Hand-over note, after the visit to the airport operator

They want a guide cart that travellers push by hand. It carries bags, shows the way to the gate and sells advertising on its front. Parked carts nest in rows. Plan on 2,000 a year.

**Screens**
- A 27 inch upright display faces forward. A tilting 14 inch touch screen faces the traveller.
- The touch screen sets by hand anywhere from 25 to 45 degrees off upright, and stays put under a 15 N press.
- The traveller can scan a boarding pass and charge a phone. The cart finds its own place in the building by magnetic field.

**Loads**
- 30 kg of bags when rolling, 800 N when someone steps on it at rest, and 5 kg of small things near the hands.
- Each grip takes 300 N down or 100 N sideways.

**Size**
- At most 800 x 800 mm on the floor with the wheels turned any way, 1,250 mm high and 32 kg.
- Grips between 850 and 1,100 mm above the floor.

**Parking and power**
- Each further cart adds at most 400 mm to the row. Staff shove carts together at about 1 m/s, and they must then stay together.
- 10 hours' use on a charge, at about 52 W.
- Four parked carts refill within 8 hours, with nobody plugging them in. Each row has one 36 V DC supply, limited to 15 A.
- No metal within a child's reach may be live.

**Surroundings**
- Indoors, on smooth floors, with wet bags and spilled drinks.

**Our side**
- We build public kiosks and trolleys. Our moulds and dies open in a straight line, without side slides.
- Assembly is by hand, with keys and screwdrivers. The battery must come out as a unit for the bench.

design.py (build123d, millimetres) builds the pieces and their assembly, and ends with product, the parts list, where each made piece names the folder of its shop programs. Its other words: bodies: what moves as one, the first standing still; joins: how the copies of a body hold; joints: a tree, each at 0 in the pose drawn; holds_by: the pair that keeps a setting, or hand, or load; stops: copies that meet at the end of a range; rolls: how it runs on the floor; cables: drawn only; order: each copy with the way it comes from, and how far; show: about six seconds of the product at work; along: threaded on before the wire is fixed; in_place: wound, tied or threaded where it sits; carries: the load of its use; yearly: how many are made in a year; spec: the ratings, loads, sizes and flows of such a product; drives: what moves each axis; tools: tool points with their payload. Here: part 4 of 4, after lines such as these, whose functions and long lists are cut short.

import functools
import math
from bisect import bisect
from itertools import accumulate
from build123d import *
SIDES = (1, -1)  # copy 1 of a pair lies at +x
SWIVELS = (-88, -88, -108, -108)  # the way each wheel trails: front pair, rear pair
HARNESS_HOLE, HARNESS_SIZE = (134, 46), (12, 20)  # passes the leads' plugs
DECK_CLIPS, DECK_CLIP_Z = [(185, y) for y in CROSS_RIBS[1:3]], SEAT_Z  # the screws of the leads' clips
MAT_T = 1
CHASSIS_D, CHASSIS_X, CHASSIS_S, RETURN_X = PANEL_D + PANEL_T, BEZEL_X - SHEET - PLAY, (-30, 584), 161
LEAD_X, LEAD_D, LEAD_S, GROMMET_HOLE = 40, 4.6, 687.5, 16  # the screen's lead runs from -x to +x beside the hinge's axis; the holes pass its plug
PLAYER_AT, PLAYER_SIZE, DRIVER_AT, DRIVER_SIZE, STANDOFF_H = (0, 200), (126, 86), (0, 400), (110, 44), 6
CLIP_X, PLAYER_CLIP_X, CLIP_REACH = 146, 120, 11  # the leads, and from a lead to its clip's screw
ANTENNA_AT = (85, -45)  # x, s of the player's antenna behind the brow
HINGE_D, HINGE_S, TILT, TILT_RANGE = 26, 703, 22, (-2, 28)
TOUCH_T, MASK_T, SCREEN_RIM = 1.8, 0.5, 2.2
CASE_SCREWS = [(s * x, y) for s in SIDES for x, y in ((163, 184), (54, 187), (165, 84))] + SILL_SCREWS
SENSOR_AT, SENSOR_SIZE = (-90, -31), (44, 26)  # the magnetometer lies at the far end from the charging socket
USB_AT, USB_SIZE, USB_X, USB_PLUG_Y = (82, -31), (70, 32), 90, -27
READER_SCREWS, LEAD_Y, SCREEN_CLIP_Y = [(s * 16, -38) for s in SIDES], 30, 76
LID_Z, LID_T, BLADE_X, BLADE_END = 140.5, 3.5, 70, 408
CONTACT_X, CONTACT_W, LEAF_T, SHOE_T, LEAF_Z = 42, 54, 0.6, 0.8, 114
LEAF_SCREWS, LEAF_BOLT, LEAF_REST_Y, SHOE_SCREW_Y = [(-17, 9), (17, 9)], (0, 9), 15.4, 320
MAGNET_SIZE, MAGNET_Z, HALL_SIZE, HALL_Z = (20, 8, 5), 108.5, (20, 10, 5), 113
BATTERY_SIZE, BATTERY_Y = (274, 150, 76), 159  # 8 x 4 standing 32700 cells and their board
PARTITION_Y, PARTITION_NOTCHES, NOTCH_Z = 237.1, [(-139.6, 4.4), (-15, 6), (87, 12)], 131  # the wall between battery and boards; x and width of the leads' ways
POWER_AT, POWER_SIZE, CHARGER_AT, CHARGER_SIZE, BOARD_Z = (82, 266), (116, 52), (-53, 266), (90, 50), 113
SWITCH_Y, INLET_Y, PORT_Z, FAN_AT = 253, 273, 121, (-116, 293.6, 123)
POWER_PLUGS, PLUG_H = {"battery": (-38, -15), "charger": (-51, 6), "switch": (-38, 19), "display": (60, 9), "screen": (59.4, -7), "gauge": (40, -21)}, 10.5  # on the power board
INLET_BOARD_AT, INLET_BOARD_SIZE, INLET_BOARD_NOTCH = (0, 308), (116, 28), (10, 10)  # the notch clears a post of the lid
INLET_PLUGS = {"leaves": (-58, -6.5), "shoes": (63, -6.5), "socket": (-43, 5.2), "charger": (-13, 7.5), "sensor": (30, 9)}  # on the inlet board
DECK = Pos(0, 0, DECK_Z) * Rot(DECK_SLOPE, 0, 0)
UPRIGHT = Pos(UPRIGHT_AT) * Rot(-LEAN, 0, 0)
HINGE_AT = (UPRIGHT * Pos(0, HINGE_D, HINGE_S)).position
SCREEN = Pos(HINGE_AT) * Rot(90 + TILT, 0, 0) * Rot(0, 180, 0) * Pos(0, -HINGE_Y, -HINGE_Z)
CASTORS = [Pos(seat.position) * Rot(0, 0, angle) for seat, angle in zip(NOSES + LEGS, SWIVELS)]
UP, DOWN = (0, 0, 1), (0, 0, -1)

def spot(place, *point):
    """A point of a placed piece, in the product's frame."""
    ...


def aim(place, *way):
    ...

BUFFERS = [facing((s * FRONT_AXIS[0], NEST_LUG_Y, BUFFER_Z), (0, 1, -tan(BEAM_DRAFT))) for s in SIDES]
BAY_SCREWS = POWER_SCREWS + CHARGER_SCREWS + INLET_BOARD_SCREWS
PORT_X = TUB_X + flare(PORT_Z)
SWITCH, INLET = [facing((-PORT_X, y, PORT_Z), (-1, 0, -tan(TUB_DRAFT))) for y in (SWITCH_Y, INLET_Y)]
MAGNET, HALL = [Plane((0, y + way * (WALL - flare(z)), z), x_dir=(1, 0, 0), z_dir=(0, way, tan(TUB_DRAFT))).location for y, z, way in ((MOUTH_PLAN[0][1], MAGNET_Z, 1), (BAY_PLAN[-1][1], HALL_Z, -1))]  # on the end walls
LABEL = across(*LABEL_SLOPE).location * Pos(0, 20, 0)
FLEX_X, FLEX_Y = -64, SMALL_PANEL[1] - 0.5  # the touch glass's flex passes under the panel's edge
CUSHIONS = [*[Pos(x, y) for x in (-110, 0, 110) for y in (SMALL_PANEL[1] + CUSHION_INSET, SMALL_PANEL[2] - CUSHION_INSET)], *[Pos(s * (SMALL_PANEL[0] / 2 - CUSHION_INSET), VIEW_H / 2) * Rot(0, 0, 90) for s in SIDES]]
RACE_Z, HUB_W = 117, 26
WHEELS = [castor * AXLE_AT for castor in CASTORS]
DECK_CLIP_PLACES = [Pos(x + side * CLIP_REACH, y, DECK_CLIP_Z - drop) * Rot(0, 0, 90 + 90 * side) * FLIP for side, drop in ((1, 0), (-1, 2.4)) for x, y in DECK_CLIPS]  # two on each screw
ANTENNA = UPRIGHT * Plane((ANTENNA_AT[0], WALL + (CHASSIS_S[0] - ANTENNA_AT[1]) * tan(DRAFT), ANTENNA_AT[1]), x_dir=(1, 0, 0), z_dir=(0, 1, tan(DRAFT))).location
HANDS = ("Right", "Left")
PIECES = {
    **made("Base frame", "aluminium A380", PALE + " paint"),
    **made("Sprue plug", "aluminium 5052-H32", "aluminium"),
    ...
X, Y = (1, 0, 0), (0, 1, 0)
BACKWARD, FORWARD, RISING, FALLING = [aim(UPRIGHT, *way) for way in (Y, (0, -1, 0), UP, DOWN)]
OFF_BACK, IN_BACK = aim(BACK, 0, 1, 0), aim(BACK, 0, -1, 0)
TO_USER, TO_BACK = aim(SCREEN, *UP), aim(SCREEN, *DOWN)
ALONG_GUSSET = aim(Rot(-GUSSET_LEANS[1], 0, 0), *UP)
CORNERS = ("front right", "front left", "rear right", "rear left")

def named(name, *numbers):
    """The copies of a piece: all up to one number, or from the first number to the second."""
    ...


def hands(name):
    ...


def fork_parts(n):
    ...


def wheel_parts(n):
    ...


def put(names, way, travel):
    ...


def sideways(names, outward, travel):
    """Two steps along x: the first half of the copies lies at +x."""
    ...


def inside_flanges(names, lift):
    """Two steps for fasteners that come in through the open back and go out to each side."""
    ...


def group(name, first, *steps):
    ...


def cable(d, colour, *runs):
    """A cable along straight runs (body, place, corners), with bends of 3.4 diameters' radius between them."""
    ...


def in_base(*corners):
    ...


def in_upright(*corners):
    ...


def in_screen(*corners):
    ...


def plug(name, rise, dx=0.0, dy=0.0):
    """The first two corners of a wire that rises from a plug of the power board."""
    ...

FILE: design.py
def inlet_plug(name, rise, dx=0.0):
    """The same on the inlet board."""
    x, y = INLET_BOARD_AT[0] + INLET_PLUGS[name][0] + dx, INLET_BOARD_AT[1] + INLET_PLUGS[name][1]
    return (x, y, BOARD_Z + PLUG_H), (x, y, BOARD_Z + PLUG_H + rise)


def lying_plug(name, pole, reach, z):
    """The last three corners of a wire that drops from z and turns into a plug at one end of the inlet board."""
    (x, y), way = INLET_PLUGS[name], math.copysign(1, INLET_PLUGS[name][0])
    x, y = INLET_BOARD_AT[0] + x, INLET_BOARD_AT[1] + y - 2.5 * pole
    return (x + way * reach, y, z), (x + way * reach, y, BOARD_Z + 4.2), (x, y, BOARD_Z + 4.2)

def up_the_foot(name, clip, dy):
    """A lead from its socket in the housing's side, along its clips under the deck, and up through deck and foot."""
    (x, y, z), start = spot(clip, 0, 0, LEAD_D / 2 + 1.2), (POWER_AT[0] + POWER_PLUGS[name][0], POWER_AT[1] + POWER_PLUGS[name][1], BOARD_Z + 6)
    return start, (x, *start[1:]), (x, y + 30, z), (x, DECK_CLIPS[0][1] - 12, z), *[(u, HARNESS_HOLE[1] + dy, w) for u, w in ((x - 9, z), (HARNESS_HOLE[0], z), (HARNESS_HOLE[0], 250))]


POLES, SHOE_WIRE_Z, BATTERY_END = tuple(zip(SIDES, ("red", "black"))), LID_Z - SHOE_T - 2.3, BATTERY_Y + BATTERY_SIZE[1] / 2
CLIP_D, BOARD_D = CHASSIS_D + STANDOFF_H + LEAD_D / 2 + 1.2, CHASSIS_D + STANDOFF_H + 4.5
TERMINAL_Z, SIGNAL_Z = BOARD_Z + 12, BOARD_Z + 8  # the tops of the charge controller's sockets
(SIDE_WAY, _), (THERMISTOR_WAY, _), (BATTERY_WAY, _) = PARTITION_NOTCHES
CABLES = [
    *[cable(2.4, colour, in_base((s * CONTACT_X, 24, LEAF_Z - 2.3), (s * CONTACT_X, 50, LEAF_Z - 2.3), (s * CONTACT_X, 81, 118), (s * CONTACT_X - 50, 81, 147 + 1.5 * s), (SIDE_WAY, 81, 147 + 1.5 * s), (SIDE_WAY, 215, 135 + 1.5 * s),
                                 (SIDE_WAY, 250, 135 + 1.5 * s), (2 * s - 84, 280, 135 + 1.5 * s), *lying_plug("leaves", s, 22 - 2 * s, 135 + 1.5 * s))) for s, colour in POLES],
    cable(2.4, "red", in_base((27, SHOE_SCREW_Y, SHOE_WIRE_Z), (14, SHOE_SCREW_Y, SHOE_WIRE_Z), (14, 303, SHOE_WIRE_Z), *lying_plug("shoes", 1, 21, SHOE_WIRE_Z))),
    cable(2.4, "black", in_base((-27, SHOE_SCREW_Y, SHOE_WIRE_Z), (-16, SHOE_SCREW_Y, SHOE_WIRE_Z), (-10, 298, SHOE_WIRE_Z), (8, 298, SHOE_WIRE_Z), (30, 298, 134), *lying_plug("shoes", -1, 18, 134))),
    *[cable(1.8, colour, in_base(*inlet_plug("socket", 8, 1.5 * s), (-74 + s, 280 - s, 124), (-96, 279 - 1.2 * s, PORT_Z + 1), (-112, INLET_Y - 3 * s, PORT_Z + 1), (18.5 - PORT_X, INLET_Y - 3 * s, PORT_Z + 1))) for s, colour in POLES],
    *[cable(1.8, colour, in_base(*inlet_plug("charger", 9, 1.5 * s), (2.5 * s - 30, 286, BOARD_Z + PLUG_H + 9), (2.5 * s - 30, 286, TERMINAL_Z))) for s, colour in POLES],
    *[cable(2.4, colour, in_base(*plug("charger", 10, dy=2.5 * s), (-15, 272 + 2.5 * s, BOARD_Z + PLUG_H + 10), (-15, 272 + 2.5 * s, TERMINAL_Z))) for s, colour in POLES],
    *[cable(2.4, colour, in_base(*plug("battery", 11.5 + 1.5 * s, dx=-2 * s), (BATTERY_WAY - 2, 251, 135 + 1.5 * s), (BATTERY_WAY - 2, BATTERY_END, 135 + 1.5 * s))) for s, colour in POLES],
    *[cable(2.4, "red", in_base(*plug("switch", 14, dx=4 * s), (14 + s, 242 - 1.4 * s, 137.5), (-96 - 2 * s, 242 - 1.4 * s, 137.5), (-111, SWITCH_Y - 3.5 * s, PORT_Z + 1.2), (22 - PORT_X, SWITCH_Y - 3.5 * s, PORT_Z + 1.2))) for s in SIDES],
    *[cable(1.2, colour, in_base((FAN_AT[0] + 15, 286 + 1.25 * s, 127), (-80, 286 + 1.25 * s, 127), (-80, 286 + 1.25 * s, SIGNAL_Z))) for s, colour in POLES],
    cable(1.8, "grey", in_base(*plug("gauge", 10), (BATTERY_WAY + 3, 245, BOARD_Z + PLUG_H + 10), (BATTERY_WAY + 3, BATTERY_END, BOARD_Z + PLUG_H + 10))),
    cable(1.8, "white", in_base((THERMISTOR_WAY, BATTERY_END, 133), (THERMISTOR_WAY, 253, 133), (THERMISTOR_WAY, 253, SIGNAL_Z))),
    cable(1.8, "grey", in_base(*inlet_plug("sensor", 7), (21, 326.5, BOARD_Z + PLUG_H + 7), (21, 326.5, HALL_Z), (10, 326.5, HALL_Z))),
    cable(LEAD_D, "black", in_base(*up_the_foot("display", DECK_CLIP_PLACES[1], -5)), in_upright((PLAYER_CLIP_X, CLIP_D, 95), (PLAYER_CLIP_X, CLIP_D, 160), (100, BOARD_D, 184), (61, BOARD_D, 184))),
    cable(LEAD_D, "black", in_base(*up_the_foot("screen", DECK_CLIP_PLACES[3], 5)), in_upright((CLIP_X, CLIP_D, 95), (CLIP_X, CLIP_D, 560), (-LEAD_X, CLIP_D, 590), (-LEAD_X, HINGE_D, 640), (-LEAD_X, HINGE_D, LEAD_S)),
          ("screen", UPRIGHT, [(LEAD_X, HINGE_D + 1, LEAD_S)]), in_screen((-LEAD_X, LEAD_Y, -46), (-LEAD_X, LEAD_Y, -11), (-LEAD_X, 62, -12), (-LEAD_X, 92, -12))),
    cable(3.6, "grey", in_upright((-20, BOARD_D, 241), (-20, BOARD_D, 379))),
    cable(1, "white", in_upright((-61, BOARD_D, 218), (-110, BOARD_D, 218), (-110, CHASSIS_D + 5, 218))),
    cable(2.4, "white", in_upright((-36, BOARD_D, 421), (-36, BOARD_D + 4, 440), (-60, BOARD_D + 4, 460), (-60, CHASSIS_D + 5, 460))),
    cable(1.1, "grey", in_upright((40, BOARD_D - 1.5, 165), (40, BOARD_D + 5, 165), (40, BOARD_D + 5, 140), (112.3, 30, -10), (112.3, 30, -42), (103, 12, ANTENNA_AT[1]), (103, 3.5, ANTENNA_AT[1]))),
    cable(0.6, "white", in_screen((-6, 92, -14.7), (-6, 80, -13), (0, 20, -6.6), (0, 8, -6.6))),
    cable(0.3, "brown", in_screen((FLEX_X, 92, -14.7), (FLEX_X, 80, -13), (FLEX_X, FLEX_Y, -9), (FLEX_X, FLEX_Y, -TOUCH_T))),
    cable(3, "black", in_screen((24, 92, -13), (24, 75, -12), (16, 10, -14.5), (16, USB_PLUG_Y, -14.5), (USB_AT[0] - USB_SIZE[0] / 2, USB_PLUG_Y, -13))),
    *[cable(1, colour, in_screen((k - 52, 92, -13.5), (k - 52, 45, -13.5), (SENSOR_AT[0] + k, 5, -13.5), (SENSOR_AT[0] + k, -19, -13.5))) for k, colour in zip((3, 1, -1, -3), ("red", "black", "yellow", "white"))],
    cable(2.4, "black", in_screen((11.5, 92, -13.5), (11.5, 60, -12), (7, 10, -14), (7, -32, -14))),
    *[cable(1, colour, in_screen((x, 113 + s, -13.5), (side * 100, 106 + 2 * s, -13.5), (side * 100, 106 + 2 * s, -19.5))) for side, x in zip(SIDES, (42, -82)) for s, colour in POLES],
    cable(1.1, "grey", in_screen((28, 157, -15), (34, 152, -11), (92, 158, -14), (92, 160, -24))),
]

product = {
    "name": "Airport guide cart",
    "yearly": 2000,
    "pieces": PIECES,
    "bodies": {
        "frame": ["Base frame-1"],
        **{f"{corner} fork": fork_parts(n) for n, corner in enumerate(CORNERS, 1)},
        **{f"{corner} wheel": wheel_parts(n) for n, corner in enumerate(CORNERS, 1)},
        "screen": [*hands("hinge shaft"), "Grommet-2", "Cable clip-9", *[copy for name, count in (
            ("Screen arm", 2), ("Arm set screw, thread lock", 2), ("Screen back", 1), ("Screen chassis", 1), ("Screen inner screw", 18), ("Screen clip screw", 1), ("Arm screw, thread lock", 4), ("Main board", 1), ("Sensor board", 1), ("USB board", 1), ("Code reader", 1), ("Speaker", 2), ("Antenna", 1),
            ("Reader fascia", 1), ("Fascia screw", 4), ("Screen frame", 1), ("Screen mask", 1), ("Screen seal", 1), ("Display cushion", len(CUSHIONS)), ("Touch glass", 1), ("Small display", 1), ("Case screw", len(CASE_SCREWS))) for copy in named(name, count)]]},
    "joins": [
        *[[a + "-1", b + "-1", "glue"] for a, b in (("Sprue plug", "Base frame"), ("Deck mat", "Base frame"), ("Glass tape", "Bezel"), ("Front glass", "Glass tape"), ("Panel gasket", "Bezel"), ("Label plate", "Console"), ("Antenna", "Screen back"),
                                                    ("Large display cell", "Large display backlight"), ("Screen mask", "Screen frame"), ("Touch glass", "Screen mask"), ("Small display", "Screen mask"), ("Screen seal", "Reader fascia"))],
        *[[cushion, "Screen frame-1", "glue"] for cushion in named("Display cushion", len(CUSHIONS))],
        *[[sleeve, "Battery housing-1", "press"] for sleeve in named("Ear sleeve", 4)],
        *[[pad, "Battery housing-1", "glue"] for pad in [*named("Battery pad", 4), "Nesting magnet-1", "Nesting sensor-1"]], *[[pad, "Battery cover-1", "glue"] for pad in named("Battery pad", 5, 6)],
        ["Antenna-2", "Chin cover-1", "glue"],
        *[[speaker, "Screen back-1", "glue"] for speaker in named("Speaker", 2)],
        *[[end, "Crossbar-1", "weld"] for end in named("Crossbar end", 2)],  # MIG, 3 mm fillets inside the angle
        *[[f"Handle pin-{n}", f"{HANDS[n > 2]} {name}-1", "press"] for n in range(1, 5) for name in ("rail", "handle core")],
        *[[f"Collar-{n}", f"Castor socket-{n}", "press"] for n in (1, 2)],
        *[[insert, "Chassis-1", "press"] for insert in named("Chassis nut", 11) + named("Standoff", 12)],
        *[[nut, "Back panel-1", "press"] for nut in named("Basket nut", 4)],  # nuts and standoffs are self-clinching
        *[[grip, core, "overmould"] for grip, core in zip(hands("grip"), hands("handle core"))],
        ["Main switch-1", "Battery housing-1", "snap"], ["Grommet-1", "Crossbar-1", "snap"], ["Grommet-2", "Screen back-1", "snap"]],
    "joints": [
        *[{"name": f"{corner} swivel", "type": "hinge", "on": "frame", "moves": f"{corner} fork", "at": spot(castor, 0, 0, RACE_Z + 4), "axis": UP} for corner, castor in zip(CORNERS, CASTORS)],
        *[{"name": f"{corner} wheel", "type": "hinge", "on": f"{corner} fork", "moves": f"{corner} wheel", "at": spot(wheel, 0, 0, 0), "axis": aim(wheel, *UP)} for corner, wheel in zip(CORNERS, WHEELS)],
        {"name": "screen tilt", "type": "hinge", "on": "frame", "moves": "screen", "at": tuple(HINGE_AT), "axis": X, "range": TILT_RANGE, "holds_by": ["Right hinge bracket-1", "Right hinge shaft-1"]}],
    "stops": [{"joint": "screen tilt", "at": end, "between": ["Right hinge shaft-1", "Tilt stop-1"]} for end in TILT_RANGE],  # the left hinge and stop do the same
    "rolls": {"along": (0, -1, 0), "wheels": [[f"{corner} wheel", f"Tyre-{n}"] for n, corner in enumerate(CORNERS, 1)]},
    "drives": [],  # the passenger pushes it; no axis has a motor
    "tools": [{"on": "Deck mat-1", "at": spot(DECK, 0, 240, 0), "payload_kg": 30}],
    "carries": [{"on": ["Base frame-1"], "newtons": 300}, {"on": ["Basket-1"], "newtons": 50}],  # bags lie on the mat, and the frame under it bears them
    # Supply rails (the 2.4 mm wires are 1.5 mm2 to the contacts and AWG 16 in the JST VH and NV plugs; the 1.8 mm wires are AWG 18; the two leads have thin-walled cores, AWG 20 for the 12 V pair and AWG 24 for the rest):
    #   36 V, through the row: dock or the cart ahead > contact leaves > inlet board J1 > fuse F1, 20 A > switch Q1 to Q4 > J2 > contact shoes > the cart behind
    #     The dock is no part of the cart: a blade with two shoes on a 36 V supply that limits at 15 A. That fills four carts at once; in a longer row the chargers hold it at 33 V and share the 15 A
    #     The shoes are live only while the leaves are, and the nesting sensor (J5) finds the next cart's magnet: it lets go 11 mm out, and the contacts part 22 mm out
    #   36 V 3.5 A, this cart's own: leaves > Q6, or service socket > J3 > diodes D1, D2; both > fuse F2, 5 A > J4 > charge controller
    #     A live socket turns Q6 off, so it never feeds leaves or shoes
    #   29.2 V 4 A: charge controller > power board J2 > fuse F1, 7.5 A > J1 > battery; the controller reads the battery's thermistor and runs the fan, whatever the main switch says
    #   25.6 V 2.5 A: battery > J1 > F1 > J3 > main switch > reverse guard > both converters
    #   12 V 4.5 A: F2, 4 A > J4 > player board > backlight driver, 27 inch display, antenna; F3, 3 A > J5 > main board > 14 inch display, touch glass, loudspeakers, antenna, USB board
    #     The USB board makes its own 5 V 1.5 A, and limits a shorted phone lead without a fuse
    #   5.1 V 0.3 A: F4, 3 A > J5 > main board > code reader, sensor board
    #   RS-485: battery gauge > J6 > J4, J5. The main board shows the charge, warns and shuts down in time; while the battery charges, both boards sleep (3 W), so that it fills in 6.5 hours
    # Each lead ends in a crimped terminal, or a keyed plug that fits no other socket; only the ring terminals and the sockets are drawn
    "cables": CABLES,
    "order": [
        {"put": ["Base frame-1"]},
        put("Sprue plug-1", UP, 20), put("Deck mat-1", UP, 40),
        *[put([f"Nesting buffer-{n}", f"Nesting buffer washer-{n}"], aim(buffer, *UP), 70) for n, buffer in enumerate(BUFFERS, 1)], put(named("Buffer screw", 2), aim(BUFFERS[0], *UP), 70),
        put(named("Castor socket", 4), DOWN, 50), put(named("Socket screw, thread lock", 12), UP, 60), put(named("Collar", 2), DOWN, 40),
        *[put([f"Castor stem-{n}", f"Swivel bearing inner ring-{n}", *fork_parts(n), *wheel_parts(n)], DOWN, 70) for n in range(1, 5)],  # 30 N m, from above
        put(named("Leg cap", 2), UP, 60), {"put": named("Leg cap screw", 2), "path": [(0, 0, -58), (0, -80, 0)]},  # with the wheels swung to the rear
        put([*named("Corner bumper", 2), "Front bumper-1"], UP, 50), put(named("Bumper screw", 6), DOWN, 170),
        put(named("Nesting guide", 2), DOWN, 50), put(named("Guide screw", 4), DOWN, 60),
        put(hands("gusset"), UP, 30), put(named("Foot bolt, thread lock", 4), UP, 200),
        put(hands("foot cover"), ALONG_GUSSET, 200), put(named("Foot cover screw", 2), DOWN, 70),
        group("lid", "Housing lid-1",
              put(named("Contact shoe", 2), Y, 110), put(named("Terminal screw", 3, 4), UP, 40), put(named("Ring terminal", 3, 4), DOWN, 25), put(named("Terminal nut", 3, 4), DOWN, 25)),
        *[group(f"leaf {n}", f"Contact leaf-{n}", put(f"Terminal screw-{n}", UP, 15), put(f"Ring terminal-{n}", DOWN, 15), put(f"Terminal nut-{n}", DOWN, 15)) for n in (1, 2)],
        group("cover", "Battery cover-1", put(named("Battery pad", 5, 6), DOWN, 20)),
        group("battery box", "Battery housing-1",
              put(named("Ear sleeve", 4), DOWN, 90), put("@leaf 1", UP, 70), put("@leaf 2", UP, 70), put(named("Leaf screw", 4), UP, 70), put("Nesting magnet-1", aim(MAGNET, 0, -1, 0), 70), put("Nesting sensor-1", aim(HALL, 0, 1, 0), 70),
              put(["Main switch-1", "Main switch rocker-1"], aim(SWITCH, *UP), 45), put("Service socket-1", aim(INLET, *UP), 45), put("Service socket nut-1", aim(INLET, *DOWN), 20),
              put(["Fan-1", "Fan rotor-1"], UP, 70), put(["Power board-1", "Charge controller-1", "Inlet board-1"], UP, 70), put(named("Power board screw", len(BAY_SCREWS)), UP, 70),
              put(named("Battery pad", 4), UP, 90), put("Battery-1", UP, 90), put("@lid", UP, 60), put(named("Lid screw", 4), UP, 70), put("@cover", UP, 30), put(named("Cover screw", 2), UP, 30)),
        put("@battery box", DOWN, 60), put(named("Housing screw, thread lock", 4), DOWN, 100),  # 4 N m; a dry, pre-applied patch, since a liquid would craze the ears
        put(named("Cable clip", 5, 6), DOWN, 40), put(named("Cable clip", 7, 8), DOWN, 40), put(named("Deck clip screw", 2), DOWN, 50),
        group("display", "Chassis-1",
              *inside_flanges(named("Chassis nut", 8), [tuple(Vector(IN_BACK) * 3)]), put(named("Chassis nut", 9, 11), RISING, 10), put(named("Standoff", 12), FORWARD, 15),
              put(["Large display cell-1", "Large display backlight-1"], FORWARD, 20), put(named("Display screw", 4), BACKWARD, 70)),
        *[group(f"{hand} handle", f"{hand} handle core-1", {"put": [f"{hand} grip-1"], "in_place": "poured"}) for hand in HANDS],  # injected round the core in a mould
        *[group(f"{hand} rail", f"{hand} rail-1", put(named("Handle pin", n, n + 1), (-s, 0, 0), 30), put(f"@{hand} handle", (-s, 0, 0), 80)) for hand, s, n in zip(HANDS, SIDES, (1, 3))],
        group("crossbar", "Crossbar-1", *sideways(named("Crossbar end", 2), 1, 20)),
        group("chin", "Chin cover-1", put("Antenna-2", aim(ANTENNA, 0, -1, 0), 30)),
        group("upright", "Bezel-1",
              put("Glass tape-1", FORWARD, 10), put("Front glass-1", FORWARD, 10), put("Panel gasket-1", BACKWARD, 50), put("@display", BACKWARD, 50),
              put("@Right rail", X, 40), {"put": ["@crossbar"], "path": [(-4, 0, 0), tuple(Vector(RISING) * 90)]}, put("@Left rail", (-1, 0, 0), 40),
              *sideways(named("Chassis screw, thread lock", 8), -1, 35), *sideways(named("Handle bolt, thread lock", 4), -1, 30), *sideways(hands("rail cap"), 1, 40), *sideways(named("Rail cap screw", 2), -1, 25),
              put("@chin", FALLING, 50), put(named("Chin screw", 3), FALLING, 50), put("Grommet-1", RISING, 20),
              *sideways(named("Rail bolt, thread lock", 4)[1::2], -1, 30)),  # left two turns loose until the upright hangs on them
        put("@upright", ALONG_GUSSET, 170), *sideways(named("Rail bolt, thread lock", 4)[::2], -1, 30),
        put(["Player board-1", "Backlight driver-1", *named("Cable clip", 4)], BACKWARD, 60), put(named("Board screw", 8) + named("Clip screw", 4), BACKWARD, 60),
        *[put([f"{hand} hinge bracket-1", f"{hand} hinge shaft-1"], RISING, 50) for hand in HANDS], *sideways(named("Tilt stop", 2), -1, 32), put(named("Hinge screw", 4), RISING, 60),
        {"put": named("Hinge nut", 4), "path": [tuple(Vector(FALLING) * 12), tuple(Vector(BACKWARD) * 50)]},
        put("Console-1", RISING, 70), put(named("Console screw", 2), RISING, 60), put("Label plate-1", aim(UPRIGHT * LABEL, *UP), 30),
        group("back", "Back panel-1", put(named("Basket nut", 4), IN_BACK, 10)),
        put("@back", OFF_BACK, 30), put(named("Back panel screw", 2), OFF_BACK, 20), put(named("Rub strip", 2), OFF_BACK, 20), put(named("Strip screw", 6), OFF_BACK, 20), put("Basket-1", OFF_BACK, 30), put(named("Basket screw", 4), OFF_BACK, 220),
        *sideways(named("Screen arm", 2), 1, 22), put(named("Arm set screw, thread lock", 2), TO_USER, 50),  # 6 N m
        group("screen back", "Screen back-1",
              put("Grommet-2", TO_USER, 25), put([*named("Speaker", 2), "Antenna-1"], TO_USER, 25), put(["Screen chassis-1", "Main board-1", "Sensor board-1", "USB board-1", "Code reader-1"], TO_USER, 30),
              put(named("Screen inner screw", 18), TO_USER, 30), put("Cable clip-9", TO_USER, 20), put("Screen clip screw-1", TO_USER, 20), put("Reader fascia-1", TO_USER, 20), put(named("Fascia screw", 4), TO_BACK, 35), put("Screen seal-1", TO_USER, 20)),
        put("@screen back", TO_USER, 30), put(named("Arm screw, thread lock", 4), TO_USER, 30),
        group("screen front", "Screen frame-1", put(named("Display cushion", len(CUSHIONS)), TO_USER, 15), put("Small display-1", TO_USER, 15), put("Screen mask-1", TO_USER, 10), put("Touch glass-1", TO_USER, 10)),
        put("@screen front", TO_USER, 20), put(named("Case screw", 6), TO_BACK, 30),
        {"put": named("Case screw", 7, len(CASE_SCREWS)), "path": [aim(SCREEN, 0, 0, -30), aim(SCREEN, 0, -90, 0)]}],  # the screen is tilted back for the driver
    "show": [
        {"light": True, "move": {"roll": -250}, "seconds": 1.2},
        {"move": {f"{corner} swivel": 90 - angle for corner, angle in zip(CORNERS, SWIVELS)}, "seconds": 1.2},
        {"move": {"screen tilt": TILT_RANGE[1]}, "seconds": 1},
        {"move": {"screen tilt": 10}, "seconds": 0.6},
        {"move": {"roll": 350}, "seconds": 2}],
    "spec": {"grams": 28600,
             "volts": 25.6, "watts": 52, "run_hours": 10,
             "loads": [{"on": "Base frame-1", "newtons": 800, "way": DOWN, "at": spot(DECK, 0, 220, -MAT_T)}, *[{"on": grip, "newtons": 300, "way": DOWN} for grip in hands("grip")]]},
}
